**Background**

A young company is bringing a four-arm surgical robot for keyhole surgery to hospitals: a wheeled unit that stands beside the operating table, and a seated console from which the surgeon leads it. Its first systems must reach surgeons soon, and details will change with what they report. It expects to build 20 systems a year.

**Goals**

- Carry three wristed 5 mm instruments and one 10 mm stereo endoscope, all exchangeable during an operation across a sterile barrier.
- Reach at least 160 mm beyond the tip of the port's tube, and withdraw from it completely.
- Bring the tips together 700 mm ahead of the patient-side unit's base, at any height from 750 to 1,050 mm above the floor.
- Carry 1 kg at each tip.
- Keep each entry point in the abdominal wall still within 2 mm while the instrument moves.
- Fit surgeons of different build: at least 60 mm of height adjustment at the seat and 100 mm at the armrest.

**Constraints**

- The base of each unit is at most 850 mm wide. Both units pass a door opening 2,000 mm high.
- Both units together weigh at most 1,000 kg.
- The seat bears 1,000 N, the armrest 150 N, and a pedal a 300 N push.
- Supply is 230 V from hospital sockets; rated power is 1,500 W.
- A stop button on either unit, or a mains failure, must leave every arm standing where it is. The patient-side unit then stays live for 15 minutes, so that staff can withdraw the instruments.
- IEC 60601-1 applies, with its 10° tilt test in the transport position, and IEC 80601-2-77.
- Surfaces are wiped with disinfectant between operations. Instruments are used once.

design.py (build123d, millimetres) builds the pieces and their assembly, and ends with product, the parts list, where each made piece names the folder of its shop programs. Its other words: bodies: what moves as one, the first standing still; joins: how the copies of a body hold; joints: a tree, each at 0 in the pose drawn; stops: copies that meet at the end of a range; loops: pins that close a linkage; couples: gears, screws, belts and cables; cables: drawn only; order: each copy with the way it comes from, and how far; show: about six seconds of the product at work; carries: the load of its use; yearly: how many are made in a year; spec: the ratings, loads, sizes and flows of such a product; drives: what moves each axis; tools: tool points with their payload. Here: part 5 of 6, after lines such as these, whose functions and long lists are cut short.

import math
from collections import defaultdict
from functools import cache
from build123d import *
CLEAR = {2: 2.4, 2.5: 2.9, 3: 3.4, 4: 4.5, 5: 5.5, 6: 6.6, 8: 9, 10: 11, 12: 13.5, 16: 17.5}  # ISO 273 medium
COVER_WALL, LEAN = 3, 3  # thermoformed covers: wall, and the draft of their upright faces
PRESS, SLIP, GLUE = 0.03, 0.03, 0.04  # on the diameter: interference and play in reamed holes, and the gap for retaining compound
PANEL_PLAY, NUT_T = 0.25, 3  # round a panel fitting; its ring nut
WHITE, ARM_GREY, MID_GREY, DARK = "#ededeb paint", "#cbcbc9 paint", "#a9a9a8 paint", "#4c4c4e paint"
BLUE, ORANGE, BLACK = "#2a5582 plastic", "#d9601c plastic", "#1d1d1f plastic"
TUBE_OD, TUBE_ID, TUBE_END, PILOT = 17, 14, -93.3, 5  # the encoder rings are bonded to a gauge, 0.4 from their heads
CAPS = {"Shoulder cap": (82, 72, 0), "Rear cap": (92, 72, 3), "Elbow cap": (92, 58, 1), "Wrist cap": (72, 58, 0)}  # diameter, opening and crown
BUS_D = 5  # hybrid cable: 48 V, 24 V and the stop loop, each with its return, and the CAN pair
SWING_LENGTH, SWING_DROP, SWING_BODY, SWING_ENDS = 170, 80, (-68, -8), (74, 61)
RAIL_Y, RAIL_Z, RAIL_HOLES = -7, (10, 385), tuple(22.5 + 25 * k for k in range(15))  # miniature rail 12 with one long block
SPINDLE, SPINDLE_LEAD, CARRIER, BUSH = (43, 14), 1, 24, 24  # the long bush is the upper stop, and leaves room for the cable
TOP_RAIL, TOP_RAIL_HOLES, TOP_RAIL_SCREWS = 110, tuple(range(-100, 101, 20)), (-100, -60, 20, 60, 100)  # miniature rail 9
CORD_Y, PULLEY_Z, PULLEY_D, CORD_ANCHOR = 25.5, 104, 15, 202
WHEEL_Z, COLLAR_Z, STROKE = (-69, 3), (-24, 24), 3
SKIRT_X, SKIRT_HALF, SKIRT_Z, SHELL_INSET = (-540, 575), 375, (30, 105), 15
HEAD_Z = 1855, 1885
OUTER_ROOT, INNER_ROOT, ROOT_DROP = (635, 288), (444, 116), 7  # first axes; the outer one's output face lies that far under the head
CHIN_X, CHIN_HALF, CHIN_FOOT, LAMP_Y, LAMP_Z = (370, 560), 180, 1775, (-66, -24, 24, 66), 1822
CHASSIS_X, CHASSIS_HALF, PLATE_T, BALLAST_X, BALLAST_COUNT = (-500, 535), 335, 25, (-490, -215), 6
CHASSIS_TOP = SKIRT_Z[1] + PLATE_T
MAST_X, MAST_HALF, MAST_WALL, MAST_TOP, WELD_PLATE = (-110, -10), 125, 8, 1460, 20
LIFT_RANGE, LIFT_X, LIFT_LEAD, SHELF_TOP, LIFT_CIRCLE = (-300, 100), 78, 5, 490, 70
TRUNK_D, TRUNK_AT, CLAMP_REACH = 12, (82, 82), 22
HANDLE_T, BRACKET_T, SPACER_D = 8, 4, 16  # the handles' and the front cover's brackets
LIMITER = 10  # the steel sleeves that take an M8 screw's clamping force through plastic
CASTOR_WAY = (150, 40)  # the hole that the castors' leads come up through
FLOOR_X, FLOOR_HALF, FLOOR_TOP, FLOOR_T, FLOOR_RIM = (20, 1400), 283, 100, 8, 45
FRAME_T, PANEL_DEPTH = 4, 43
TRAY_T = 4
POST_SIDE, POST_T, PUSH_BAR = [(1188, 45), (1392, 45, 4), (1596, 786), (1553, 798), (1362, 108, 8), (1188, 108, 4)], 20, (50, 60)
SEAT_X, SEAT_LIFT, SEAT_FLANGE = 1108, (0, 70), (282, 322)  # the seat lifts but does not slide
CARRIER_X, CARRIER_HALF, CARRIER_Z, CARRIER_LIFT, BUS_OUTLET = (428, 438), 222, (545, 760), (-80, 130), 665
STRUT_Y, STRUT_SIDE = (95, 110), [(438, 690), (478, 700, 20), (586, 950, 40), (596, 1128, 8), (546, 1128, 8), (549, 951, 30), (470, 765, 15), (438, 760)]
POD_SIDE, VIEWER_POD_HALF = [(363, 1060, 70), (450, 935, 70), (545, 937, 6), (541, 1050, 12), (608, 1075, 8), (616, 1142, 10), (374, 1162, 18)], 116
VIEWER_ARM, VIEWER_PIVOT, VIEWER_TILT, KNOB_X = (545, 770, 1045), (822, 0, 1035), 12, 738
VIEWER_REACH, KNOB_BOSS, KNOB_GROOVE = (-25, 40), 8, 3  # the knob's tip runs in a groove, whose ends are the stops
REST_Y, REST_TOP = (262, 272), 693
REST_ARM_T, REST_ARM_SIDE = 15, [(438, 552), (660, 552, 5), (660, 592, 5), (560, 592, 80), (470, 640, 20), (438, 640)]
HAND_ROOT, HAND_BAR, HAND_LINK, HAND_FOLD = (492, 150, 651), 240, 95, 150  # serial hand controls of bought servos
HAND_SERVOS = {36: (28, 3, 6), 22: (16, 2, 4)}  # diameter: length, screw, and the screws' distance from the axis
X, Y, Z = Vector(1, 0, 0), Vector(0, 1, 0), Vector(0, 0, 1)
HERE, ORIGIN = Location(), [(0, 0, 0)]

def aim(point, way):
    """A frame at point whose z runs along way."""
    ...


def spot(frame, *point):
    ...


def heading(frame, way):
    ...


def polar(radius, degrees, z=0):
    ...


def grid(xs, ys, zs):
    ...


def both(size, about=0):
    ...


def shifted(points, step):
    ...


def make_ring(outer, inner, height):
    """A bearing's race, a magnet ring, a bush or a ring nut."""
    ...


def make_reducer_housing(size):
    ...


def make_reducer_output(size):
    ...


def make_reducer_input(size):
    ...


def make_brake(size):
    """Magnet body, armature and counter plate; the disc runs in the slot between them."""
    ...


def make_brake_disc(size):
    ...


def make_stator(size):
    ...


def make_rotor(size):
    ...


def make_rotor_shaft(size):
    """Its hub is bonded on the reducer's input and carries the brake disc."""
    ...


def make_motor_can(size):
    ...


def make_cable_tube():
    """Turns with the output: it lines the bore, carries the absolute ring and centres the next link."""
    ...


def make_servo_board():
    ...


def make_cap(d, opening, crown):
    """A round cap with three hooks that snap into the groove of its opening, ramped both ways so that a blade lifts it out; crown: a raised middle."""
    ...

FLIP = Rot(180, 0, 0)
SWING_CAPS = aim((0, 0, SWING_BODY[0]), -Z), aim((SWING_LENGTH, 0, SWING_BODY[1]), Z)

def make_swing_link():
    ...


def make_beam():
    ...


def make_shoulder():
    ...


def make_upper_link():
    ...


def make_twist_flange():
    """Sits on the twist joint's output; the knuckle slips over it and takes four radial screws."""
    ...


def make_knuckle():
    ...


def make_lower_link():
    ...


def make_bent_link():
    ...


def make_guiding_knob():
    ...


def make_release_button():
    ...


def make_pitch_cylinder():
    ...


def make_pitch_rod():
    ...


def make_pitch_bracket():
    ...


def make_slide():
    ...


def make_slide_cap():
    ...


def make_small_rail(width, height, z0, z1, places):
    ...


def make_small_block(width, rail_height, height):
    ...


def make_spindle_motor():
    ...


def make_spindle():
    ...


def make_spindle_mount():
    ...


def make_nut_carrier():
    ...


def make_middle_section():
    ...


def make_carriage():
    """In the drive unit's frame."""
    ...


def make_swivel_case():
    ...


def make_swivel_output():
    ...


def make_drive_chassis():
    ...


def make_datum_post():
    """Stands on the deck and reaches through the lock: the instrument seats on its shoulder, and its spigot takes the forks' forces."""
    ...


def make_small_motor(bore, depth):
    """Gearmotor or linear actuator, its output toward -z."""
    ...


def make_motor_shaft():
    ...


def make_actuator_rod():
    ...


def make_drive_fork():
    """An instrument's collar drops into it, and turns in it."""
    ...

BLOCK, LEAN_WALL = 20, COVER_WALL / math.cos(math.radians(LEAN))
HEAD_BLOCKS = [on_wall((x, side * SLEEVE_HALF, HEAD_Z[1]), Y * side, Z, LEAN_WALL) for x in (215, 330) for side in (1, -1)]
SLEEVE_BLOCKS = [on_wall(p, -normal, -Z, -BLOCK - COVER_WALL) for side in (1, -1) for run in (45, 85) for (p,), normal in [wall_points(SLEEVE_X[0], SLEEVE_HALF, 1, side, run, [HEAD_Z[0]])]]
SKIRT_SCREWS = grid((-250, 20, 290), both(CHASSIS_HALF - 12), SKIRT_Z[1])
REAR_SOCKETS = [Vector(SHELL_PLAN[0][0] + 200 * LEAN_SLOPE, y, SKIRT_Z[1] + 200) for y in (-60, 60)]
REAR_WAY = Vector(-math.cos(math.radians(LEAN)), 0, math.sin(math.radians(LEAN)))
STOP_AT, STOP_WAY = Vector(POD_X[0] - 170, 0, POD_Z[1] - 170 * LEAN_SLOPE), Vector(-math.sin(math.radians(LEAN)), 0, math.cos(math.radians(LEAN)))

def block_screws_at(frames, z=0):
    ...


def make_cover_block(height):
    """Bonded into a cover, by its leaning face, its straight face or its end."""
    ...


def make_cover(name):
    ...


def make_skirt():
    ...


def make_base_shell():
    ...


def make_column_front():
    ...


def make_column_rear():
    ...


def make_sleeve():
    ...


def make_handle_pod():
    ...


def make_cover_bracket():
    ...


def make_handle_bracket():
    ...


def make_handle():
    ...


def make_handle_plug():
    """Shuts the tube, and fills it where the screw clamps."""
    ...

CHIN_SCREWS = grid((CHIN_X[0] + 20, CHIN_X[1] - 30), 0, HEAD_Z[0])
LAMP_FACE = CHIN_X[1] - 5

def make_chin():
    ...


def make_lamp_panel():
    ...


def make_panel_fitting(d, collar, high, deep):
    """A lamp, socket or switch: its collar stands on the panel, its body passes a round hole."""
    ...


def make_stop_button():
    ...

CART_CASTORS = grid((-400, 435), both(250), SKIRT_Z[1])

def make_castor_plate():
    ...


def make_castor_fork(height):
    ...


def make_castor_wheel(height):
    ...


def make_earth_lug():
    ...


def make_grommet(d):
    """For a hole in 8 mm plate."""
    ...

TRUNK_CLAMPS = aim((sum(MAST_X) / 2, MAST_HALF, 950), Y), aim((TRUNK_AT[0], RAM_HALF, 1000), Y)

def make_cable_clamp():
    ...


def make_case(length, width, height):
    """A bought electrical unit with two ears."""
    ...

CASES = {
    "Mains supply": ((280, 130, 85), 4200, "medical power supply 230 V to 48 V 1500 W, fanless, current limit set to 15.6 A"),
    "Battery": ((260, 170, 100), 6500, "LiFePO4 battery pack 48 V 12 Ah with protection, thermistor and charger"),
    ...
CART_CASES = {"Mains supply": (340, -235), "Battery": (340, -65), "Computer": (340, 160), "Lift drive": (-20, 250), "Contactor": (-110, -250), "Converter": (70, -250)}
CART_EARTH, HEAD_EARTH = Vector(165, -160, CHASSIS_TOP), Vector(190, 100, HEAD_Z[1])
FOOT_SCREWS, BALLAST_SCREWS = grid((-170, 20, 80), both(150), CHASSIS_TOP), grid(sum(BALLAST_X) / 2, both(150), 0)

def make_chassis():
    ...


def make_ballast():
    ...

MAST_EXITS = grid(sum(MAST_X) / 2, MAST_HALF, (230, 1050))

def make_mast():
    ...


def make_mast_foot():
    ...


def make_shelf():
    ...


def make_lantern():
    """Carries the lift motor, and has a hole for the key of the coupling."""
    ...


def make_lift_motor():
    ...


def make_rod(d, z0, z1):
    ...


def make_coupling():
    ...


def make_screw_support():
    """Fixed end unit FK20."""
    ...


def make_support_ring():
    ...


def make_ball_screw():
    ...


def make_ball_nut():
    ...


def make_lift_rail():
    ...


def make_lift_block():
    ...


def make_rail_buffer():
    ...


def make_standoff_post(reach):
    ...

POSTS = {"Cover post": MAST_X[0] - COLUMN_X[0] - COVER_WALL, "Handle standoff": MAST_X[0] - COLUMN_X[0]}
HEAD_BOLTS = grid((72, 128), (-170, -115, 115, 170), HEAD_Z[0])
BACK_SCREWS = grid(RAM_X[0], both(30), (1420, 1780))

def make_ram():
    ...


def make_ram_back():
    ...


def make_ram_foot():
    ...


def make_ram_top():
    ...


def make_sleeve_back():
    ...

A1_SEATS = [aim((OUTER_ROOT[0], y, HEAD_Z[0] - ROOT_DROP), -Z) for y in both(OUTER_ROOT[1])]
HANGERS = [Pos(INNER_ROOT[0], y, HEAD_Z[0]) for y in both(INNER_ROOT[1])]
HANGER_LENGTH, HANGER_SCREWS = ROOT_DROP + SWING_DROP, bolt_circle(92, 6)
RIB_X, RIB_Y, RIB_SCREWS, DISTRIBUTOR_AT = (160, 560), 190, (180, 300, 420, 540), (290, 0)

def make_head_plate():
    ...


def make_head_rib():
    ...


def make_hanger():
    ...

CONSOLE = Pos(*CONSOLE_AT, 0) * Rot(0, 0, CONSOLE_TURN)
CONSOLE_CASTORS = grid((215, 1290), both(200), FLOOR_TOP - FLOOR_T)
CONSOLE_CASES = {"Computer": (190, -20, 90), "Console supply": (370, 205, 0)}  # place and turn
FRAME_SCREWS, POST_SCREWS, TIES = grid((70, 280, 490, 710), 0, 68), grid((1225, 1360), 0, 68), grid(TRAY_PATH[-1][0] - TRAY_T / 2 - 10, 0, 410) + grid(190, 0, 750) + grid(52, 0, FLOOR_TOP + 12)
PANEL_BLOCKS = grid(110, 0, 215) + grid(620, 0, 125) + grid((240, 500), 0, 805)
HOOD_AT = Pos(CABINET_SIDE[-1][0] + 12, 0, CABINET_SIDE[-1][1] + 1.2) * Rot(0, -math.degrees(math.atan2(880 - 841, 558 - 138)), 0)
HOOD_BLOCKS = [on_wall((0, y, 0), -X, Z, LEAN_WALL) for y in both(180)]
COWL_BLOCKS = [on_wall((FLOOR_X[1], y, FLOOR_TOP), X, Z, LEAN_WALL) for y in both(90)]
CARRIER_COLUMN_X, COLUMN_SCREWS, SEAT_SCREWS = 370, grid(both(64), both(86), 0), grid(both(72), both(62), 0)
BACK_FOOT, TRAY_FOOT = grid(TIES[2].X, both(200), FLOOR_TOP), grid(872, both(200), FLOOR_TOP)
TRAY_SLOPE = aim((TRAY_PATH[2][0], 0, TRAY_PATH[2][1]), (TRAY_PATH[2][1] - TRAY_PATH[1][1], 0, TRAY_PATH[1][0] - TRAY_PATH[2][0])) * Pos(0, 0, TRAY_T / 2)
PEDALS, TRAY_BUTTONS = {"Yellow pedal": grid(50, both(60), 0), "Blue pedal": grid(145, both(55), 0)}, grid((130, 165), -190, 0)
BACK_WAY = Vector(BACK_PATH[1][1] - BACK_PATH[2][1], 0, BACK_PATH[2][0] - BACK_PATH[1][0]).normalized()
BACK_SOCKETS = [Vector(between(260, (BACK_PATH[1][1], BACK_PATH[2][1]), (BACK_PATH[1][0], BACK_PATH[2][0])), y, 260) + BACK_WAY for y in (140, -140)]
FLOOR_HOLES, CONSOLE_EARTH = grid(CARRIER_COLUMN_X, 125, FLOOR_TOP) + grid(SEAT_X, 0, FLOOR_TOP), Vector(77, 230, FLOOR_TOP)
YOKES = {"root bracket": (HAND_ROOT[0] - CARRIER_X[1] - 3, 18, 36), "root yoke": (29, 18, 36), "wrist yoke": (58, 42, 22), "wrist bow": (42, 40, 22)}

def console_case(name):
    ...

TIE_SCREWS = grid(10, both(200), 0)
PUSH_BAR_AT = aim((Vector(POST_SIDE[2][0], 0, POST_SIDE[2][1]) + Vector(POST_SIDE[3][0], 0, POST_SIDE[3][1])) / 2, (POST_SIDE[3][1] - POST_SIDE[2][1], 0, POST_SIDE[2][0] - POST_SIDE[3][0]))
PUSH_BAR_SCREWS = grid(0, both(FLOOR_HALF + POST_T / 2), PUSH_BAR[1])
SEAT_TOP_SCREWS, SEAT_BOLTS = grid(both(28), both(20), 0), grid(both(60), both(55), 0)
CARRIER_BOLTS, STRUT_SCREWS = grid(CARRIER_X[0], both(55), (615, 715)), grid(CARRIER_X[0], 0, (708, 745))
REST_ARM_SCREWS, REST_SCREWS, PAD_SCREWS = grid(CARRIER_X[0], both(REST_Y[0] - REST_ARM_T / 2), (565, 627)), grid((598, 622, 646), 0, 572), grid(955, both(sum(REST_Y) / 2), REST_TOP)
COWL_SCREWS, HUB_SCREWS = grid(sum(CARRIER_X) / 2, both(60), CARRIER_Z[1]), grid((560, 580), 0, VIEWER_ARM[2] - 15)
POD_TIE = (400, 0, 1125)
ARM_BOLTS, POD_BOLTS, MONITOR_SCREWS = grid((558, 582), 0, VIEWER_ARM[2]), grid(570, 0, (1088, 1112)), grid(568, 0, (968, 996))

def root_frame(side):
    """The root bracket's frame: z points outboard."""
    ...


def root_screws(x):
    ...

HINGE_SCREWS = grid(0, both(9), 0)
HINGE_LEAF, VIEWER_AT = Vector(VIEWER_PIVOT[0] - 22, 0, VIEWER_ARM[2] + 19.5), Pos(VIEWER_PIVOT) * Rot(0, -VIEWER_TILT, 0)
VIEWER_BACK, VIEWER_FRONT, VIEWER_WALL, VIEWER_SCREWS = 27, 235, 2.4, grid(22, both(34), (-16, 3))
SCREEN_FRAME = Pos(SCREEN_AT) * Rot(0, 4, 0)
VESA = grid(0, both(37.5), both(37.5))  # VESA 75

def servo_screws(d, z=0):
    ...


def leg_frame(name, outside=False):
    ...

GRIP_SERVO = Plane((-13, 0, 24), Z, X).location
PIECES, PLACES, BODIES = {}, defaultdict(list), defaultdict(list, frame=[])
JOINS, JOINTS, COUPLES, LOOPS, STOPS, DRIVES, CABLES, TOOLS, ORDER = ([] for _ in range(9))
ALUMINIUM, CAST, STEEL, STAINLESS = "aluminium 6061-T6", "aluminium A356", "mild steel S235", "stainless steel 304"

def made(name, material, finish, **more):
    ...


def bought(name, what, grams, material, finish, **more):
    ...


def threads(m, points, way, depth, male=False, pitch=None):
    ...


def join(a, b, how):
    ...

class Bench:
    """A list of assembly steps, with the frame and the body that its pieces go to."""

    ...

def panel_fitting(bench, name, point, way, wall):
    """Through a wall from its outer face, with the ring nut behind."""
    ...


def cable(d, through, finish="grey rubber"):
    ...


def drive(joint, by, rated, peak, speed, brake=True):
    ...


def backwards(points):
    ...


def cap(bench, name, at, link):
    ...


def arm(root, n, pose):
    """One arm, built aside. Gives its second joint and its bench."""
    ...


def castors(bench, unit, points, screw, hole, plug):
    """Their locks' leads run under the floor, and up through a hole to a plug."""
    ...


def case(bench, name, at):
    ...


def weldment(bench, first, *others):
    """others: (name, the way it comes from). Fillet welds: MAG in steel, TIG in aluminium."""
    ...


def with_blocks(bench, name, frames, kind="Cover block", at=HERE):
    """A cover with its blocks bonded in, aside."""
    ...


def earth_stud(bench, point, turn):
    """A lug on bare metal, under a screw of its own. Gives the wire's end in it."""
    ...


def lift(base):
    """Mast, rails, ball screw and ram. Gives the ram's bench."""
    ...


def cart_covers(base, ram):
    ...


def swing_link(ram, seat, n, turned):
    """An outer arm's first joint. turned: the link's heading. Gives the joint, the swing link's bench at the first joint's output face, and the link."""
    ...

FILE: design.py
def cart():
    base = Bench(HERE, "frame", ORDER)
    base.fit("Chassis")
    base.fit("Skirt", -Z, 20)
    base.screws("M5x12", shifted(SKIRT_SCREWS, -Z * COVER_WALL), -Z, "Button screw")
    castors(base, "Cart", CART_CASTORS, "M8x16", CASTOR_WAY, base.via(Vector(*CART_CASES["Computer"]) + Vector(-120, -80, CHASSIS_TOP + 55), X))
    for k in range(BALLAST_COUNT):
        base.fit("Ballast", Z, 20, Pos(0, 0, CHASSIS_TOP + k * PLATE_T))
    base.screws("M16x170", shifted(BALLAST_SCREWS, Z * (CHASSIS_TOP + BALLAST_COUNT * PLATE_T)), Z)
    ram = lift(base)
    for name, at in CART_CASES.items():
        case(base, name, Pos(*at, CHASSIS_TOP))
    earths = [earth_stud(base, CART_EARTH, 180)]
    cart_covers(base, ram)
    ram.screws("M5x10", shifted(BACK_SCREWS, -2 * X), -X, "Button screw")
    ram.take(with_blocks(ram, "Sleeve", SLEEVE_BLOCKS)[0], "sleeve", Z, 930)

    ram.fit("Head plate", Z, 20)
    ram.screws("M12x50", shifted(HEAD_BOLTS, Z * (HEAD_Z[1] - HEAD_Z[0])), Z, "Countersunk screw")
    ram.screws("M5x40", block_screws_at(SLEEVE_BLOCKS, HEAD_Z[0] - HEAD_Z[1]), Z)
    for y in both(RIB_Y):
        ram.fit("Head rib", Z, 20, Pos(0, y, HEAD_Z[1]))
        ram.screws("M8x55", grid(RIB_SCREWS, y, HEAD_Z[1] + 40), Z)
    case(ram, "Distributor", Pos(*DISTRIBUTOR_AT, HEAD_Z[1]))
    earths.append(earth_stud(ram, HEAD_EARTH, 180))
    for at in HANGERS:
        ram.fit("Hanger", -Z, 20, at)
        ram.to(at).screws("M6x45", shifted(HANGER_SCREWS, Z * (HEAD_Z[1] - HEAD_Z[0])), Z)
    chin = ram.aside()
    shell = chin.fit("Chin", at=Rot(0, 0, -90))
    join(chin.fit("Lamp panel", X, 10, Pos(LAMP_FACE, 0, LAMP_Z)), shell, "glue")
    for y in LAMP_Y:
        panel_fitting(chin, "Lamp", (LAMP_FACE + 2, y, LAMP_Z), X, 6)
    ram.take(chin, "chin", -Z, 90)
    ram.screws("M5x16", shifted(CHIN_SCREWS, -6 * Z), -Z, sunk=74)

    top, edge = HEAD_Z[1] + 18, DISTRIBUTOR_AT[0] + CASES["Distributor"][0][0] / 2
    for n, side, root in (("I", -1, A1_SEATS[0]), ("II", -1, HANGERS[0]), ("III", 1, HANGERS[1]), ("IV", 1, A1_SEATS[1])):
        pose = POSES[n]
        if root in A1_SEATS:
            a1, swing, link = swing_link(ram, root, n, pose[0])
            bench = swing.to(Pos(SWING_LENGTH, 0, -SWING_DROP))
            way = [ram.via((edge, side * 12, top), X), ram.via((520, side * 50, top + 20), (1, side * 0.6, 0.2)), ram.via((590, side * 200, top + 50), (0.4, side, 0))]
            cable(BUS_D, [*way, a1.behind(0, side * 20, -side * Y, 7)])
            way = [*a1.through(-side), swing.via((0, 0, -12), -Z), swing.via((45, 0, -38), X), swing.via((SWING_LENGTH - 45, 0, -38), X)]
        else:
            bench = ram.to(root * Pos(0, 0, -HANGER_LENGTH))
            way = [ram.via((edge, side * 32, top), X), ram.via((INNER_ROOT[0] - 20, side * (INNER_ROOT[1] - 30), top + 6), (0.6, side, -0.3)), bench.via((0, 0, 90), -Z)]
        a2, beam = arm(bench, n, pose)
        bench.take(beam, f"arm {n}", -Z, PILOT + 1.5)
        a2.bolt(bench)
        cable(BUS_D, [*way, bench.via((0, 0, 12), -Z), *backwards(a2.through())])
        if root in A1_SEATS:
            cap(swing, "Shoulder cap", SWING_CAPS[1], link)
    ram.take(with_blocks(ram, "Head cover", HEAD_BLOCKS)[0], "head cover", Z, 90)
    ram.screws("M5x40", block_screws_at(HEAD_BLOCKS, HEAD_Z[0] - HEAD_Z[1]), -Z)
    cart_cables(base, ram, earths)

def cart_cables(base, ram, earths):
    def lid(name, along=0, way=-1):
        return base.via(Vector(*CART_CASES[name]) + Vector(along, 0, CHASSIS_TOP + CASES[name][0][2]), Z * way)

    def over(x, y, z, way):
        return base.via((x, y, z), way)

    inlet, link = (base.via(p - REAR_WAY * 30, -REAR_WAY) for p in REAR_SOCKETS)
    cable(8, [inlet, over(-200, -200, 310, X), over(150, -215, 290, X), lid("Mains supply", -110)], "black rubber")
    cable(4, [inlet, over(-200, -190, 300, X), over(95, -190, 240, (1, 0.2, -1)), over(122, -168, 150, (0.2, 0.4, -1)), earths[0]], "green rubber")
    cable(4, [ram.via((DISTRIBUTOR_AT[0] - 65, 34, HEAD_Z[1] + 12), -X), ram.via((150, 72, HEAD_Z[1] + 6), Y), earths[1]], "green rubber")  # from the trunk's earth terminal
    cable(5, [link, over(-200, 200, 310, X), over(150, 200, 280, X), lid("Computer", -90)], "orange rubber")
    cable(8, [lid("Mains supply", -60, 1), over(280, -150, 275, Y), lid("Battery", -60)], "red rubber")
    cable(8, [lid("Battery", -100, 1), over(180, -170, 262, (-1, -1, 0)), over(0, -240, 255, -X), lid("Contactor", 30)], "red rubber")
    cable(6, [lid("Contactor", 0, 1), over(-20, -262, 240, X), lid("Converter", -30)], "red rubber")
    cable(5, [lid("Converter", 40, 1), over(170, -60, 250, Y), over(200, 90, 245, (1, 1, 0)), lid("Computer", -50)])
    cable(8, [lid("Contactor", -30, 1), over(-170, -120, 260, Y), over(-170, 140, 260, Y), lid("Lift drive", -50)], "red rubber")
    cable(6, [lid("Converter", 10, 1), over(150, -100, 265, Y), over(150, 120, 265, Y), lid("Lift drive", 18)], "red rubber")  # 24 V, at the trunk's terminals
    cable(5, [lid("Computer", -110, 1), over(130, 235, 245, (-1, 0.3, 0)), lid("Lift drive", 34)])  # CAN, for the lift drive and the trunk
    cable(7, [lid("Lift drive", 50, 1), over(60, 170, 232, (0.3, -1, 0)), over(LIFT_X, 29, 232, -Y)], "orange rubber")
    low, high = MAST_EXITS
    cable(TRUNK_D, [lid("Lift drive", 0, 1), base.via(low + Y * 30, -Y), base.via(low - Y * 20, -Y), over(low.X, 40, 330, Z), over(low.X, 40, 950, Z), base.via(high - Y * 30, Y), base.via(high, Y),
                    over(high.X, 165, 1010, (0, -0.2, -1)), base.via(spot(TRUNK_CLAMPS[0], 0, 12, CLAMP_REACH), -Z), over(high.X, MAST_HALF + CLAMP_REACH, 900, -Z), over(10, 175, 560, X), ram.via((TRUNK_AT[0], 140, 800), (0, -0.2, 1)),
                    ram.via((*TRUNK_AT, 980), Z), ram.via((*TRUNK_AT, HEAD_Z[1] - 20), Z),
                    ram.via((150, 40, HEAD_Z[1] + 28), (1, -0.7, 0)), ram.via((DISTRIBUTOR_AT[0] - 65, 20, HEAD_Z[1] + 18), X)], "black rubber")  # it hangs in a loop between the two clamps
    cable(4, [base.via(STOP_AT - STOP_WAY * 40, -STOP_WAY), over(-200, 0, 910, X), over(MAST_X[0] + 10, 0, 910, X), over(-70, 20, 820, -Z), over(-70, 30, 320, -Z), base.via(low + Vector(-8, -20, 0), Y), base.via(low + Vector(-8, 15, 0), Y),
              over(-145, 130, 245, -Y), over(-145, -150, 250, -Y), lid("Contactor", -15)], "yellow rubber")
    cable(4, [link, over(-215, 20, 315, (1, -1, 0)), over(-190, -120, 280, (0.2, -1, -0.2)), lid("Contactor", -45)], "yellow rubber")
    way = (CHIN_X[1] - 45, 24)
    cable(4.5, [ram.via((DISTRIBUTOR_AT[0] + 65, 0, HEAD_Z[1] + 26), X), ram.via((*way, HEAD_Z[1]), -Z), ram.via((*way, HEAD_Z[0] - 8), -Z), ram.via((LAMP_FACE - 20, 24, LAMP_Z), X)])
    for ys in zip(LAMP_Y, LAMP_Y[1:]):  # from lamp to lamp
        cable(4.5, [ram.via((LAMP_FACE - 20, ys[0] + 4, LAMP_Z), -X), ram.via((LAMP_FACE - 38, sum(ys) / 2, LAMP_Z), Y), ram.via((LAMP_FACE - 20, ys[1] - 4, LAMP_Z), X)])


POSES = {  # A1, A2, A3, A4, A5, A6, yaw, pitch, and the drive unit's height on its slide
    "I": (-142, 142, -13, 28, 2, 47, 11, 7, 205), "II": (0, 0, -11, 11.5, -5, 24, -4, 14, 223),
    "III": (0, 0, -11, -10, 0, 21, 3, 21, 199), "IV": (91, -95, -5, -25, -5, 33, -18, 12, 202)}
CAMERA_ARM = "II"
cart()


SEAT, CARRIER_COLUMN, SEAT_COLUMN = "upholstered work seat with backrest and flex band", "lifting column with 24 V 90 W motor, lead screw and brake, 2 kN, stroke 210", "lifting column with 24 V 90 W motor, lead screw and brake, 2.5 kN, stroke 70"
TORQUE_HINGE, MONITOR = "adjustable torque hinge 9 N m with end stops", "medical touch monitor 15 inch, 24 V 20 W, VESA 75"
for name in ("Left panel", "Right panel", "Hood", "Rear cowl", "Viewer housing"):
    made(name, "ABS", "#d6d6d4 paint")
for name in ("Left pod", "Right pod"):
    made(name, "PETG", "#d6d6d4 paint")
for name in ("Back panel", "Foot tray", *map(str.capitalize, YOKES)):
    made(name, "aluminium 5052-H32", WHITE)
for name in ("Handle post", "Rest arm", "Rest bracket", "Strut", "Hand bar", "Hand link"):
    made(name, ALUMINIUM, WHITE)
for name in ("Carrier plate", "Rest plate", "Viewer hub", "Viewer slider"):
    made(name, ALUMINIUM, DARK)
for name in ("Eyepiece", "Grip", "Finger lever"):
    made(name, "ABS", BLACK)
made("Floor beam", STEEL, MID_GREY)
made("Side frame", STEEL, "#d6d6d4 paint")
made("Tie bar", ALUMINIUM, "aluminium")
made("Seat flange", ALUMINIUM, MID_GREY)
made("Viewer arm", "aluminium 6063-T6", "#858586 paint")
made("Knob boss", ALUMINIUM, "#858586 paint")
made("Push bar", "acetal (POM)", BLACK)
made("Rest pad", "foam", "black integral skin polyurethane")
made("Carrier cowl", "PETG", MID_GREY)
made("Cowl lid", "PETG", DARK)
for name, colour in zip(PEDALS, ("#d2c64e", "#1f6fc0")):
    bought(name, f"{name.split()[0].lower()} medical foot switch, two channels, 24 V", 140, "plastic", colour + " plastic", threads=threads(5, grid(both(24), 0, 0), Z, 10))
bought("Seat column", SEAT_COLUMN, 2900, "aluminium", "grey anodised aluminium")
bought("Seat ram", SEAT_COLUMN, 2100, "aluminium", "aluminium", threads=threads(8, shifted(SEAT_TOP_SCREWS, Z * (SEAT_FLANGE[0] - FLOOR_TOP)), -Z, 20))
bought("Carrier column", CARRIER_COLUMN, 9000, "aluminium", "grey anodised aluminium")
bought("Carrier tube", CARRIER_COLUMN, 5000, "aluminium", "grey anodised aluminium", threads=threads(8, shifted(CARRIER_BOLTS, Vector(-CARRIER_COLUMN_X, 0, -FLOOR_TOP)), -X, 9))
bought("Seat shell", SEAT, 7000, "plastic on a steel frame", "#8f8a8a plastic", threads=threads(8, shifted(SEAT_BOLTS, Vector(SEAT_X, 0, SEAT_FLANGE[1])), Z, 20))
bought("Back shell", SEAT, 2400, "plastic", "#8f8a8a plastic")
for part in ("Seat", "Back"):
    bought(f"{part} band", SEAT, 900, "plastic", "#e8801a plastic")
    bought(f"{part} cushion", SEAT, 700, "vinyl on foam", "#211e28 plastic")
bought("Bar limiter", "compression limiter 10 x 8.2 x 25", 5, "steel", "zinc steel")
bought("Clamp knob", "clamping knob 50 with M8 stud", 35, "plastic", BLACK, threads=threads(8, ORIGIN, Z, 18, True))
bought("Hinge leaf", TORQUE_HINGE, 130, "steel", "blackened steel")
bought("Hinge tongue", TORQUE_HINGE, 220, "steel", "blackened steel")
bought("Viewer optics", "stereo eyepiece display 2048 x 1536 with head sensor, 24 V 12 W", 1300, "aluminium", "black anodised aluminium", threads=threads(5, shifted(VIEWER_SCREWS, X * (5 + VIEWER_WALL)), X, 12))
bought("Monitor arm", "monitor arm with VESA 75 plate, 6 kg", 1100, "aluminium", WHITE)
bought("Screen", MONITOR, 1900, "plastic", "#d6d6d4 plastic", threads=threads(4, VESA, X, 8))
bought("Screen glass", MONITOR, 150, "glass", "#4a2c2e plastic")
for d, (length, m, _) in HAND_SERVOS.items():
    servo = f"flat back-drivable servo actuator {d} mm, 24 V, {({36: 3, 22: 0.3})[d]} N m, with absolute encoder, drive and a bus wired through to its output"
    bought(f"Hand servo {d}", servo, {36: 125, 22: 26}[d], "steel", "#8a8a8c paint", threads=threads(m, servo_screws(d), Z, 6))
    bought(f"Hand output {d}", servo, {36: 20, 22: 7}[d], "steel", "bright steel", threads=threads(m, servo_screws(d, length + 2), -Z, 6))


def hand_servo(bench, name, d, span, toward):
    """A servo standing on the bench's z = 0. Gives the bench on its output, whose x points toward a way in the console."""
    length, m, _ = HAND_SERVOS[d]
    way = heading(bench.frame.inverse() * CONSOLE, toward)
    turn = Rot(0, 0, math.degrees(math.atan2(way.Y, way.X)))
    parts = bench.unit([(f"Hand servo {d}", None), (f"Hand output {d}", name, turn)], Z, 25)
    bench.screws(f"M{m}x8", servo_screws(d, -3), -Z)
    bench.joint(name, name, Z, span)
    drive(name, parts, *{36: (3, 6, 240), 22: (0.3, 0.6, 600)}[d], False)
    return bench.to(Pos(0, 0, length + 2) * turn, name)


def hand_link(output, name, d):
    output.fit(name, Z, {36: 30, 22: 20}[d])
    output.screws(f"M{HAND_SERVOS[d][1]}x8", servo_screws(d, 3), Z)
    return output


def hand_lead(link, *way):
    """The bus along one link, from a servo's output to the next servo's case. way: (point, direction)."""
    for beside in both(0.6):  # the supply's pair and the data pair
        cable(1.2, [link.via(Vector(point) + (Z.cross(Vector(along)) + Y / 100).normalized() * beside, along) for point, along in way])


def hand_control(carrier, side):
    """Three arm axes, three wrist axes and the grip."""
    n, folded = "right" if side > 0 else "left", polar(1, -side * HAND_FOLD)
    root = carrier.aside(root_frame(side))
    root.fit("Root bracket")
    lift = hand_servo(root.to(FLIP), f"hand lift {n}", 36, (-25, 25), Z)
    turret = lift.aside(Pos(0, 0, 3) * FLIP)
    turret.fit("Root yoke")
    swing = hand_servo(turret.to(leg_frame("root yoke", True)), f"hand swing {n}", 36, (-30, 30), X)
    lift.take(turret, f"root yoke {n}", Z, 40)
    lift.screws("M3x8", servo_screws(36, 3), Z)
    bar = hand_link(Bench(swing.frame, swing.body, root.steps), "Hand bar", 36)
    link = hand_link(hand_servo(bar.to(Pos(HAND_BAR, 0, 0) * FLIP), f"hand reach {n}", 36, (-110, 20) if side > 0 else (-20, 110), folded), "Hand link", 36)
    yoke = hand_link(hand_servo(link.to(Pos(HAND_LINK, 0, 3)), f"hand yaw {n}", 22, (-90, 90), Y * side), "Wrist yoke", 22)
    bow = hand_link(hand_servo(yoke.to(leg_frame("wrist yoke")), f"hand pitch {n}", 22, (-55, 55), -X), "Wrist bow", 22)
    grip = hand_link(hand_servo(bow.to(leg_frame("wrist bow")), f"hand roll {n}", 22, (-120, 120), Z), "Grip", 22)
    hand_link(hand_servo(grip.to(GRIP_SERVO), f"hand grip {n}", 22, (-30, 0), X), "Finger lever", 22)
    carrier.take(root, f"hand control {n}", X, 20)
    carrier.to(root_frame(side)).screws("M4x12", root_screws(YOKES["root bracket"][0]), -X)

    x, y, z = HAND_ROOT
    hand_lead(carrier, ((CARRIER_X[0], side * 5, BUS_OUTLET), X), ((x - 40, side * 30, z + 8), Y * side), ((x - 38, side * (y - 15), z), Y * side), ((x - 18, side * y, z), X))
    hand_lead(turret, ((7, side * 8, 4), (1, side, 0)), ((15, side * 16, 4), (1, side, 0)), ((33, side * 26, 14), X), ((44, side * 18, 18), -Y * side))
    hand_lead(bar, ((11, 0, -1), X), ((22, 0, -1), X), ((HAND_BAR - 18, 0, -8), X))
    hand_lead(link, ((11, 0, -1), X), ((22, 2, -1), (1, 0.4, 0)), ((40, 14, -2), (1, 0.6, 0)), ((52, 18, 1.5), (1, 0, 0.5)), ((64, 12, 6), (1, -0.6, 0.2)), ((HAND_LINK - 11, 0, 10), X))
    for bench, name in ((yoke, "wrist yoke"), (bow, "wrist bow")):
        reach, rise, _ = YOKES[name]
        hand_lead(bench, ((6.6, 0, -1), X), ((14, 2, -1), (1, 0.5, 0)), ((reach - 17, 11, -2), (1, 0.7, 0)), ((reach - 10, 15, 4), (0.4, 0, 1)), ((reach - 8, 8, rise - 8), (0, -1, 1)))
    hand_lead(grip, ((0, 6.6, -1), Y), ((0, 11, -1), Y), ((-2, 16, 5), Z), ((-5, 8, 16), (0, -1, 1)))


def seat_column(floor):
    """Gives the bench on its flange."""
    pedestal, seat = floor.to(Pos(SEAT_X, 0, FLOOR_TOP)), floor.to(body="seat")
    drive("seat lift", pedestal.unit([("Seat column", None), ("Seat ram", seat.body)], Z, 12), 2500, 3500, 10)
    pedestal.screws("M8x18", shifted(SEAT_SCREWS, 10 * Z), Z)
    pedestal.joint("seat lift", seat.body, Z, SEAT_LIFT, (0, 0, 120), "slide")
    flange = seat.to(Pos(SEAT_X, 0, SEAT_FLANGE[0]))
    flange.fit("Seat flange", Z, 20)
    flange.screws("M8x30", shifted(SEAT_TOP_SCREWS, 15 * Z), Z, sunk=25)
    return flange


def console_seat(floor, flange):
    floor.to(body=flange.body).unit([(name, None) for name in ("Seat shell", "Seat band", "Seat cushion", "Back shell", "Back band", "Back cushion")], Z, 20)
    flange.screws("M8x55", SEAT_BOLTS, -Z)
    flange.path(-60 * Z, -200 * X)


def console_cabinet(floor):
    back = floor.aside()
    back.fit("Back panel")
    for name, p in zip(("Mains inlet", "Link socket"), BACK_SOCKETS):
        panel_fitting(back, name, p, BACK_WAY, 2)
    back.take(with_blocks(back, "Hood", HOOD_BLOCKS, at=HOOD_AT)[0], "hood", Z, 20)
    back.to(HOOD_AT).screws("M5x12", block_screws_at(HOOD_BLOCKS, -2), -Z, "Button screw")
    floor.take(back, "back", -X, 560)
    floor.fit("Tie bar", Y, 580, Pos(TIES[2]) * Rot(0, 90, 0))
    floor.screws("M5x16", shifted(BACK_FOOT, -FLOOR_T * Z), -Z)
    earth = earth_stud(floor, CONSOLE_EARTH + 2 * Z, 0)  # through the back panel into the floor
    for side, name in ((-1, "Left panel"), (1, "Right panel")):
        face = Y * side * (FLOOR_HALF + FRAME_T)
        floor.fit("Side frame", Y * side, 20, Pos(face - Y * side * FRAME_T / 2))
        floor.screws("M6x12", shifted(FRAME_SCREWS, face), Y * side)
        if side < 0:
            for p in TIES[:2]:
                floor.fit("Tie bar", Y, 20, Pos(p))
        floor.screws("M6x16", shifted(TIES, face), Y * side)
        floor.take(with_blocks(floor, name, [aim(p + face, Y * side) * Pos(BLOCK / 2, 0, 0) for p in PANEL_BLOCKS], "Panel block")[0], name.lower(), Y * side, 20)
        for p in PANEL_BLOCKS:
            floor.screws("M5x12", [p + Y * side * FLOOR_HALF], -Y * side, "Button screw")
    tray = floor.aside()
    tray.fit("Foot tray")
    for name, points in PEDALS.items():
        for p in points:
            tray.to(TRAY_SLOPE).fit(name, Z, 10, Pos(p))
            tray.to(TRAY_SLOPE * Pos(p)).screws("M5x12", grid(both(24), 0, -TRAY_T), -Z, "Button screw")
    for p in TRAY_BUTTONS:
        panel_fitting(tray.to(TRAY_SLOPE), "Release button", p, Z, TRAY_T)
    floor.take(tray, "foot tray")
    floor.path(Vector(6, 0, 6), 450 * X)
    floor.screws("M5x12", shifted(TRAY_FOOT, Z * TRAY_T), Z, "Button screw")
    floor.screws("M5x12", shifted(TIE_SCREWS, TIES[0] + X * TRAY_T), X, "Button screw")
    return earth


def console():
    floor = Bench(CONSOLE, "frame")
    floor.fit("Floor beam")
    floor.fit("Grommet 25", Z, 15, Pos(FLOOR_HOLES[0]))
    castors(floor, "Console", CONSOLE_CASTORS, "M8x12", tuple(FLOOR_HOLES[0])[:2], floor.via((270, 100, FLOOR_TOP + 58), -Y))
    for name in CONSOLE_CASES:
        case(floor, name, console_case(name))
    column, carrier = floor.to(Pos(CARRIER_COLUMN_X, 0, FLOOR_TOP)), floor.to(body="carrier")
    drive("carrier lift", column.unit([("Carrier column", None), ("Carrier tube", carrier.body)], Z, 12), 2000, 3000, 15)
    column.screws("M8x16", shifted(COLUMN_SCREWS, 8 * Z), Z)
    column.joint("carrier lift", carrier.body, Z, CARRIER_LIFT, (0, 0, 330), "slide")
    earth = console_cabinet(floor)
    floor.take(with_blocks(floor, "Rear cowl", COWL_BLOCKS)[0], "rear cowl", Z, 20)
    floor.screws("M5x16", block_screws_at(COWL_BLOCKS, -FLOOR_T), -Z)
    flange = seat_column(floor)

    work = carrier.aside()
    work.fit("Carrier plate")
    for y in both(sum(STRUT_Y) / 2):
        work.fit("Strut", X, 20, Pos(0, y, 0))
    work.screws("M6x20", [p + Y * y for p in STRUT_SCREWS for y in both(sum(STRUT_Y) / 2)], -X)
    for y in both(REST_Y[0] - REST_ARM_T / 2):
        work.fit("Rest arm", X, 20, Pos(0, y, 0))
    work.screws("M8x25", REST_ARM_SCREWS, -X)
    for side in (1, -1):
        work.fit("Rest bracket", Y * side, 20, Pos(0, side * sum(REST_Y) / 2, 0))
        work.screws("M6x20", shifted(REST_SCREWS, Y * side * REST_Y[1]), Y * side, "Button screw")
    cowl = work.fit("Carrier cowl", -X, 120)
    work.screws("M4x12", shifted(COWL_SCREWS, 3 * Z), Z)
    join(work.fit("Cowl lid", -X, 120), cowl, "glue")
    viewer(work)
    floor.take(work, "carrier", X, 150)
    carrier.screws("M8x18", shifted(CARRIER_BOLTS, 10 * X), X)
    for side in (1, -1):
        hand_control(carrier, side)
    rest = carrier.fit("Rest plate", Z, 20)
    carrier.screws("M5x16", shifted(PAD_SCREWS, 6 * Z), Z, "Countersunk screw")
    join(carrier.fit("Rest pad", Z, 20), rest, "glue")
    console_seat(floor, flange)

    for side in (1, -1):
        floor.fit("Handle post", Y * side, 20, Pos(0, side * (FLOOR_HALF + POST_T / 2), 0))
        floor.screws("M8x30", shifted(POST_SCREWS, Y * side * (FLOOR_HALF + POST_T)), Y * side, "Button screw")
    floor.fit("Push bar", Z, 20, PUSH_BAR_AT)
    floor.step([floor.place("Bar limiter", PUSH_BAR_AT * Pos(p.X, p.Y, 0)) for p in PUSH_BAR_SCREWS], heading(PUSH_BAR_AT, Z), 65)
    floor.to(PUSH_BAR_AT).screws("M8x40", shifted(PUSH_BAR_SCREWS, Z * (25 - PUSH_BAR[1])), Z)
    console_cables(floor, carrier, earth)
    ORDER.extend([{"group": "console", "steps": floor.steps}, {"put": ["@console"], "from": [0, 1, 0], "travel": 50}])


def viewer(work):
    work.fit("Viewer hub", X, 60)
    for side in (Y, -Y):
        work.screws("M6x25", shifted(HUB_SCREWS, side * STRUT_Y[1]), side, "Button screw")
    work.take(weldment(work, "Viewer arm", ("Knob boss", Z)), "viewer arm", Z, 20)
    work.screws("M6x16", shifted(ARM_BOLTS, 4 * Z), Z, sunk=36)
    reach, head = work.to(body="viewer slider"), work.to(VIEWER_AT, "viewer")
    clamped = [reach.fit("Viewer slider", X, 140), work.fit("Clamp knob", Z, 22, Pos(KNOB_X, 0, HINGE_LEAF.Z + 15.5 - KNOB_GROOVE))]
    work.joint("viewer reach", reach.body, X, VIEWER_REACH, (KNOB_X, 0, HINGE_LEAF.Z), "slide", holds_by=clamped)
    STOPS.extend({"joint": "viewer reach", "at": at, "between": clamped} for at in VIEWER_REACH)
    work.step(pair := [reach.place("Hinge leaf"), head.place("Hinge tongue")], X, 20)
    reach.screws("M5x16", shifted(HINGE_SCREWS, HINGE_LEAF + 5 * X), X)
    housing = head.fit("Viewer housing", X, 20)
    head.fit("Viewer optics", X, 220)
    head.screws("M5x16", VIEWER_SCREWS, -X)
    join(head.fit("Eyepiece", X, 60), housing, "glue")
    reach.joint("viewer tilt", "viewer", Y, (-15, 30), VIEWER_PIVOT, holds_by=pair)
    right = work.aside()
    right.fit("Right pod")
    panel_fitting(right, "Stop button", (450, VIEWER_POD_HALF, 1080), Y, 2.5)
    work.take(right, "right pod", Y, 125)
    work.fit("Left pod", -Y, 125)
    for side in (Y, -Y):
        work.screws("M4x16", shifted(POD_BOLTS, side * VIEWER_POD_HALF), side, "Countersunk screw")
    work.screws("2.9x13", shifted([POD_TIE], 3 * Y), Y, "Tapping screw", VIEWER_POD_HALF)
    work.fit("Monitor arm", -Y, 20)
    work.screws("M6x16", shifted(MONITOR_SCREWS, -Y * (STRUT_Y[1] + 6)), -Y)
    work.unit([("Screen", None), ("Screen glass", None)], X, 20, SCREEN_FRAME)
    work.to(SCREEN_FRAME).screws("M4x10", shifted(VESA, -4 * X), -X)


def console_cables(floor, carrier, earth):
    def lid(name, along=0, way=-1):
        return floor.via(spot(console_case(name), along, 0, CASES[name][0][2]), Z * way)

    inlet, link = (floor.via(p - BACK_WAY * 30, -BACK_WAY) for p in BACK_SOCKETS)
    cable(8, [inlet, floor.via((220, 190, 220), X), lid("Console supply", -50)], "black rubber")
    cable(4, [inlet, floor.via((135, 200, 190), (0.3, 0.4, -1)), floor.via((122, 228, 122), (-0.4, 0.1, -1)), earth], "green rubber")
    cable(5, [link, lid("Computer", -90)], "orange rubber")
    cable(6, [lid("Console supply", -20, 1), floor.via((270, 140, 205), (-1, -1, 0)), lid("Computer", 90)], "red rubber")
    cable(8, [lid("Computer", 0, 1), floor.via((262, -20, 205), (1, 0, -0.2)), floor.via((CARRIER_COLUMN_X - 48, -20, 160), X)])
    hole, seat = FLOOR_HOLES
    cable(6, [lid("Console supply", 0, 1), floor.via((hole.X, 165, 190), -Y), floor.via(hole + 30 * Z, -Z), floor.via(hole - 12 * Z, -Z), floor.via((460, 110, 62), X), floor.via((seat.X - 70, 0, 62), X), floor.via(seat, Z)])
    for k, p in enumerate(sum(PEDALS.values(), []) + shifted(TRAY_BUTTONS, -14 * Z)):
        y, z = -132 + 5 * (k // 2), 122 + 5 * (k % 2)
        cable(4.5, [floor.via(spot(TRAY_SLOPE, *p), heading(TRAY_SLOPE, -Z)), floor.via(spot(TRAY_SLOPE, p.X - 12, p.Y + math.copysign(16, y - p.Y), -24), (-1, math.copysign(0.6, y - p.Y), 0)), floor.via((470, y, z), -X), floor.via((290, y, z + 10), -X)])
    out = carrier.via((CARRIER_X[0], 0, BUS_OUTLET), X)  # the bus comes up inside the lifting column
    up = [out, carrier.via((470, 0, 690), (1, 0, 1)), carrier.via((540, 0, 800), (0.4, 0, 1)), carrier.via((612, 0, 985), (0.6, 0, 1))]
    cable(5, [*up, carrier.via((700, 0, 1034), X), carrier.via((775, 0, 972), X), Bench(carrier.frame * VIEWER_AT, "viewer").via((VIEWER_BACK, 0, -38), X), Bench(carrier.frame * VIEWER_AT, "viewer").via((130, 0, -38), X)], "black rubber")
    cable(4, [*up[:3], carrier.via((590, 20, 970), (0, 0.3, 1)), carrier.via((530, 45, 1008), (-1, 0.2, 0.2)), carrier.via((450, VIEWER_POD_HALF - 40, 1080), Y)], "yellow rubber")
    cable(4, [*up[:3], carrier.via((620, -70, 950), (1, -0.8, 0.4)), carrier.via((760, -290, 958), (1, -0.8, 0)), carrier.via(spot(SCREEN_FRAME, 0, 0, -70), X)], "black rubber")


console()


def moves(n, *values):
    return {f"{axis} {n}": value for axis, value in zip(("A2", "A3", "A4", "A5", "A6", "yaw", "pitch"), values)}


def at_work(roll, bend, jaw, depth, hand):
    move = {"shaft roll II": roll / 3, "insertion II": depth}
    for n in ("I", "III", "IV"):
        move |= {f"shaft roll {n}": roll, f"tip roll {n}": -roll, f"wrist {n}": bend, f"jaw {n}": jaw, f"insertion {n}": depth}
    for n in ("left", "right"):
        move |= {f"hand {axis} {n}": hand * share for axis, share in (("lift", 0.3), ("swing", 0.3), ("reach", 0.6), ("yaw", 1), ("pitch", 1), ("roll", 2))} | {f"hand grip {n}": -jaw / 2}
    return move


SPREAD = {"A1 I": 30, "A1 IV": -10, **moves("I", -50, -8, -10, -10, -10, -15, -10), **moves("II", -8, -6, -4, -5, -6, -5, -8), **moves("III", 8, -6, 4, 5, -6, 5, -8), **moves("IV", 30, -8, 10, 10, -10, 15, -10),
          "column": 90, "carrier lift": 30, "seat lift": 40, "viewer tilt": -10}
DOCKED = dict.fromkeys(SPREAD, 0)
SHOW = [
    {"move": SPREAD | at_work(0, 0, 0, 45, 0), "seconds": 1.5},
    {"move": DOCKED | at_work(0, 0, 0, 0, 0), "seconds": 1.5},
    {"move": at_work(100, 45, 35, 8, 20) | moves("I", -0.2, 0.7, 0.7, -1.3, -0.2, 1.3, -1.8) | moves("III", 0.2, 0.1, -0.7, 0.9, 0, -1.1, -0.3) | moves("IV", 0.1, 0.8, -0.8, 1.2, -0.2, -1.2, -1.9), "seconds": 1.2},
    {"move": at_work(-100, 60, 0, 15, -20) | moves("I", -0.1, 1.3, 0.3, 0.5, -0.8, -0.4, -2.9) | moves("III", 0.2, -1, -0.4, 0.5, 0.8, -0.6, 2.5) | moves("IV", 0.1, -0.8, -0.2, 0.8, 0.8, -0.8, 1.7), "seconds": 1.2},
    {"move": at_work(0, 0, 0, 0, 0) | DOCKED, "seconds": 0.8},
]


if __name__ == "__main__":
    assembly = Compound(children=[
        *[at * make_chassis() for at in PLACES["Chassis"]],  # Chassis
        *[at * make_skirt() for at in PLACES["Skirt"]],  # Skirt
        *[at * make_castor_plate() for at in PLACES["Cart castor plate"]],  # Cart castor plate
        *[at * make_castor_fork(SKIRT_Z[1]) for at in PLACES["Cart castor fork"]],  # Cart castor fork
        *[at * make_castor_wheel(SKIRT_Z[1]) for at in PLACES["Cart castor wheel"]],  # Cart castor wheel
        *[at * make_ballast() for at in PLACES["Ballast"]],  # Ballast
        *[at * make_mast() for at in PLACES["Mast"]],  # Mast
        *[at * make_mast_foot() for at in PLACES["Mast foot"]],  # Mast foot
        *[at * make_shelf() for at in PLACES["Shelf"]],  # Shelf
        *[at * make_grommet(25) for at in PLACES["Grommet 25"]],  # Grommet 25
        *[at * make_grommet(14) for at in PLACES["Grommet 14"]],  # Grommet 14
        *[at * make_cable_clamp() for at in PLACES["Cable clamp"]],  # Cable clamp
        *[at * make_lift_rail() for at in PLACES["Lift rail"]],  # Lift rail
        *[at * make_lift_block() for at in PLACES["Lift block"]],  # Lift block
        *[at * make_rail_buffer() for at in PLACES["Rail buffer"]],  # Rail buffer
        *[at * make_screw_support() for at in PLACES["Screw support"]],  # Screw support
        *[at * make_support_ring() for at in PLACES["Support ring"]],  # Support ring
        *[at * make_ball_screw() for at in PLACES["Ball screw"]],  # Ball screw
        *[at * make_ball_nut() for at in PLACES["Ball nut"]],  # Ball nut
        *[at * make_lift_motor() for at in PLACES["Lift motor"]],  # Lift motor
        *[at * make_rod(14, -19.9, 35) for at in PLACES["Lift motor shaft"]],  # Lift motor shaft
        *[at * make_coupling() for at in PLACES["Coupling"]],  # Coupling
        *[at * make_lantern() for at in PLACES["Lantern"]],  # Lantern
        *[at * make_ram() for at in PLACES["Ram"]],  # Ram
        *[at * make_ram_foot() for at in PLACES["Ram foot"]],  # Ram foot
        *[at * make_ram_top() for at in PLACES["Ram top"]],  # Ram top
        *[at * make_ram_back() for at in PLACES["Ram back"]],  # Ram back
        *[at * make_case(*CASES["Mains supply"][0]) for at in PLACES["Mains supply"]],  # Mains supply
        *[at * make_case(*CASES["Battery"][0]) for at in PLACES["Battery"]],  # Battery
        *[at * make_case(*CASES["Computer"][0]) for at in PLACES["Computer"]],  # Computer
        *[at * make_case(*CASES["Lift drive"][0]) for at in PLACES["Lift drive"]],  # Lift drive
        *[at * make_case(*CASES["Contactor"][0]) for at in PLACES["Contactor"]],  # Contactor
        *[at * make_case(*CASES["Converter"][0]) for at in PLACES["Converter"]],  # Converter
        *[at * make_earth_lug() for at in PLACES["Earth lug"]],  # Earth lug
        *[at * make_base_shell() for at in PLACES["Base shell"]],  # Base shell
        *[at * make_cover_block(20) for at in PLACES["Cover block"]],  # Cover block
        *[at * make_cover("base collar") for at in PLACES["Base collar"]],  # Base collar
        *[at * make_panel_fitting(24, 31, 5, 30) for at in PLACES["Mains inlet"]],  # Mains inlet
        *[at * make_ring(28, 24, NUT_T) for at in PLACES["Ring nut 24"]],  # Ring nut 24
        *[at * make_panel_fitting(24, 31, 4, 30) for at in PLACES["Link socket"]],  # Link socket
        *[at * make_sleeve_back() for at in PLACES["Sleeve back"]],  # Sleeve back
        *[at * make_cover_bracket() for at in PLACES["Cover bracket"]],  # Cover bracket
        *[at * make_standoff_post(POSTS["Cover post"]) for at in PLACES["Cover post"]],  # Cover post
        *[at * make_column_front() for at in PLACES["Column front"]],  # Column front
        *[at * make_column_rear() for at in PLACES["Column rear"]],  # Column rear
        *[at * make_ring(LIMITER, 8.2, COVER_WALL) for at in PLACES["Cover limiter"]],  # Cover limiter
        *[at * make_standoff_post(POSTS["Handle standoff"]) for at in PLACES["Handle standoff"]],  # Handle standoff
        *[at * make_handle_bracket() for at in PLACES["Handle bracket"]],  # Handle bracket
        *[at * make_handle_pod() for at in PLACES["Handle pod"]],  # Handle pod
        *[at * make_stop_button() for at in PLACES["Stop button"]],  # Stop button
        *[at * make_ring(26, 22, NUT_T) for at in PLACES["Ring nut 22"]],  # Ring nut 22
        *[at * make_ring(SPACER_D, CLEAR[8], COVER_WALL) for at in PLACES["Handle spacer"]],  # Handle spacer
        *[at * make_handle() for at in PLACES["Handle"]],  # Handle
        *[at * make_handle_plug() for at in PLACES["Handle plug"]],  # Handle plug
        *[at * make_sleeve() for at in PLACES["Sleeve"]],  # Sleeve
        *[at * make_head_plate() for at in PLACES["Head plate"]],  # Head plate
        *[at * make_head_rib() for at in PLACES["Head rib"]],  # Head rib
        *[at * make_case(*CASES["Distributor"][0]) for at in PLACES["Distributor"]],  # Distributor
        *[at * make_hanger() for at in PLACES["Hanger"]],  # Hanger
        *[at * make_chin() for at in PLACES["Chin"]],  # Chin
        *[at * make_lamp_panel() for at in PLACES["Lamp panel"]],  # Lamp panel
        *[at * make_panel_fitting(20, 27, 4, 22) for at in PLACES["Lamp"]],  # Lamp
        *[at * make_ring(24, 20, NUT_T) for at in PLACES["Ring nut 20"]],  # Ring nut 20
        *[at * make_reducer_housing(25) for at in PLACES["Reducer housing 25"]],  # Reducer housing 25
        *[at * make_reducer_output(25) for at in PLACES["Reducer output 25"]],  # Reducer output 25
        *[at * make_reducer_input(25) for at in PLACES["Reducer input 25"]],  # Reducer input 25
        *[at * make_cable_tube() for at in PLACES["Cable tube"]],  # Cable tube
        *[at * make_rotor_shaft(25) for at in PLACES["Rotor shaft 25"]],  # Rotor shaft 25
        *[at * make_brake(25) for at in PLACES["Brake 25"]],  # Brake 25
        *[at * make_brake_disc(25) for at in PLACES["Brake disc 25"]],  # Brake disc 25
        *[at * make_stator(25) for at in PLACES["Stator 25"]],  # Stator 25
        *[at * make_rotor(25) for at in PLACES["Rotor 25"]],  # Rotor 25
        *[at * make_motor_can(25) for at in PLACES["Motor can 25"]],  # Motor can 25
        *[at * make_ring(32, 29, 4) for at in PLACES["Rotor bearing outer"]],  # Rotor bearing outer
        *[at * make_ring(28.8, 25, 4) for at in PLACES["Rotor bearing inner"]],  # Rotor bearing inner
        *[at * make_ring(33, 25, 4) for at in PLACES["Motor encoder ring"]],  # Motor encoder ring
        *[at * make_ring(24, TUBE_OD, 1.5) for at in PLACES["Output encoder ring"]],  # Output encoder ring
        *[at * make_servo_board() for at in PLACES["Servo board"]],  # Servo board
        *[at * make_swing_link() for at in PLACES["Swing link"]],  # Swing link
        *[at * make_cap(*CAPS["Shoulder cap"]) for at in PLACES["Shoulder cap"]],  # Shoulder cap
        *[at * make_beam() for at in PLACES["Beam"]],  # Beam
        *[at * make_release_button() for at in PLACES["Release button"]],  # Release button
        *[at * make_ring(16, 12, NUT_T) for at in PLACES["Ring nut 12"]],  # Ring nut 12
        *[at * make_shoulder() for at in PLACES["Shoulder"]],  # Shoulder
        *[at * make_reducer_housing(20) for at in PLACES["Reducer housing 20"]],  # Reducer housing 20
        *[at * make_reducer_output(20) for at in PLACES["Reducer output 20"]],  # Reducer output 20
        *[at * make_reducer_input(20) for at in PLACES["Reducer input 20"]],  # Reducer input 20
        *[at * make_rotor_shaft(20) for at in PLACES["Rotor shaft 20"]],  # Rotor shaft 20
        *[at * make_brake(20) for at in PLACES["Brake 20"]],  # Brake 20
        *[at * make_brake_disc(20) for at in PLACES["Brake disc 20"]],  # Brake disc 20
        *[at * make_stator(20) for at in PLACES["Stator 20"]],  # Stator 20
        *[at * make_rotor(20) for at in PLACES["Rotor 20"]],  # Rotor 20
        *[at * make_motor_can(20) for at in PLACES["Motor can 20"]],  # Motor can 20
        *[at * make_cap(*CAPS["Rear cap"]) for at in PLACES["Rear cap"]],  # Rear cap
        *[at * make_upper_link() for at in PLACES["Upper link"]],  # Upper link
        *[at * make_reducer_housing(17) for at in PLACES["Reducer housing 17"]],  # Reducer housing 17
        *[at * make_reducer_output(17) for at in PLACES["Reducer output 17"]],  # Reducer output 17
        *[at * make_reducer_input(17) for at in PLACES["Reducer input 17"]],  # Reducer input 17
        *[at * make_rotor_shaft(17) for at in PLACES["Rotor shaft 17"]],  # Rotor shaft 17
        *[at * make_brake(17) for at in PLACES["Brake 17"]],  # Brake 17
        *[at * make_brake_disc(17) for at in PLACES["Brake disc 17"]],  # Brake disc 17
        *[at * make_stator(17) for at in PLACES["Stator 17"]],  # Stator 17
        *[at * make_rotor(17) for at in PLACES["Rotor 17"]],  # Rotor 17
        *[at * make_motor_can(17) for at in PLACES["Motor can 17"]],  # Motor can 17
        *[at * make_twist_flange() for at in PLACES["Twist flange"]],  # Twist flange
        *[at * make_cap(*CAPS["Elbow cap"]) for at in PLACES["Elbow cap"]],  # Elbow cap
        *[at * make_knuckle() for at in PLACES["Knuckle"]],  # Knuckle
        *[at * make_lower_link() for at in PLACES["Lower link"]],  # Lower link
        *[at * make_guiding_knob() for at in PLACES["Guiding knob"]],  # Guiding knob
        *[at * make_cap(*CAPS["Wrist cap"]) for at in PLACES["Wrist cap"]],  # Wrist cap
        *[at * make_bent_link() for at in PLACES["Bent link"]],  # Bent link
        *[at * make_pitch_cylinder() for at in PLACES["Pitch cylinder"]],  # Pitch cylinder
        *[at * make_pitch_rod() for at in PLACES["Pitch rod"]],  # Pitch rod
        *[at * make_slide() for at in PLACES["Slide"]],  # Slide
        *[at * make_pitch_bracket() for at in PLACES["Pitch bracket"]],  # Pitch bracket
        *[at * make_ring(8.06, 5.5, 12) for at in PLACES["Cable bush"]],  # Cable bush
        *[at * make_spindle_motor() for at in PLACES["Spindle motor"]],  # Spindle motor
        *[at * make_spindle() for at in PLACES["Spindle"]],  # Spindle

        *[at * make_ring(12 - GLUE, 6.05, CARRIER) for at in PLACES["Spindle nut"]],  # Spindle nut
        *[at * make_spindle_mount() for at in PLACES["Spindle mount"]],  # Spindle mount
        *[at * make_nut_carrier() for at in PLACES["Nut carrier"]],  # Nut carrier
        *[at * make_ring(14.04, 6.05, BUSH) for at in PLACES["Spindle bush"]],  # Spindle bush
        *[at * make_small_rail(12, 8, *RAIL_Z, RAIL_HOLES) for at in PLACES["Rail 12"]],  # Rail 12
        *[at * make_small_block(12, 8, 13) for at in PLACES["Rail block 12"]],  # Rail block 12
        *[at * make_slide_cap() for at in PLACES["Slide cap"]],  # Slide cap
        *[at * make_middle_section() for at in PLACES["Middle section"]],  # Middle section
        *[at * make_ring(PULLEY_D, 4, 5) for at in PLACES["Cord pulley"]],  # Cord pulley
        *[at * make_small_rail(9, 6.5, *both(TOP_RAIL), TOP_RAIL_HOLES) for at in PLACES["Rail 9"]],  # Rail 9
        *[at * make_small_block(9, 6.5, 10) for at in PLACES["Rail block 9"]],  # Rail block 9
        *[at * make_carriage() for at in PLACES["Carriage"]],  # Carriage
        *[at * make_swivel_case() for at in PLACES["Swivel case"]],  # Swivel case
        *[at * make_swivel_output() for at in PLACES["Swivel output"]],  # Swivel output
        *[at * make_drive_chassis() for at in PLACES["Drive chassis"]],  # Drive chassis
        *[at * make_datum_post() for at in PLACES["Datum post"]],  # Datum post
        *[at * make_small_motor(10, 21.5 + STROKE) for at in PLACES["Linear actuator"]],  # Linear actuator
        *[at * make_actuator_rod() for at in PLACES["Actuator rod"]],  # Actuator rod
        *[at * make_drive_fork() for at in PLACES["Drive fork"]],  # Drive fork
        *[at * make_small_motor(4, 14.1) for at in PLACES["Gearmotor"]],  # Gearmotor
        *[at * make_motor_shaft() for at in PLACES["Gearmotor shaft"]],  # Gearmotor shaft
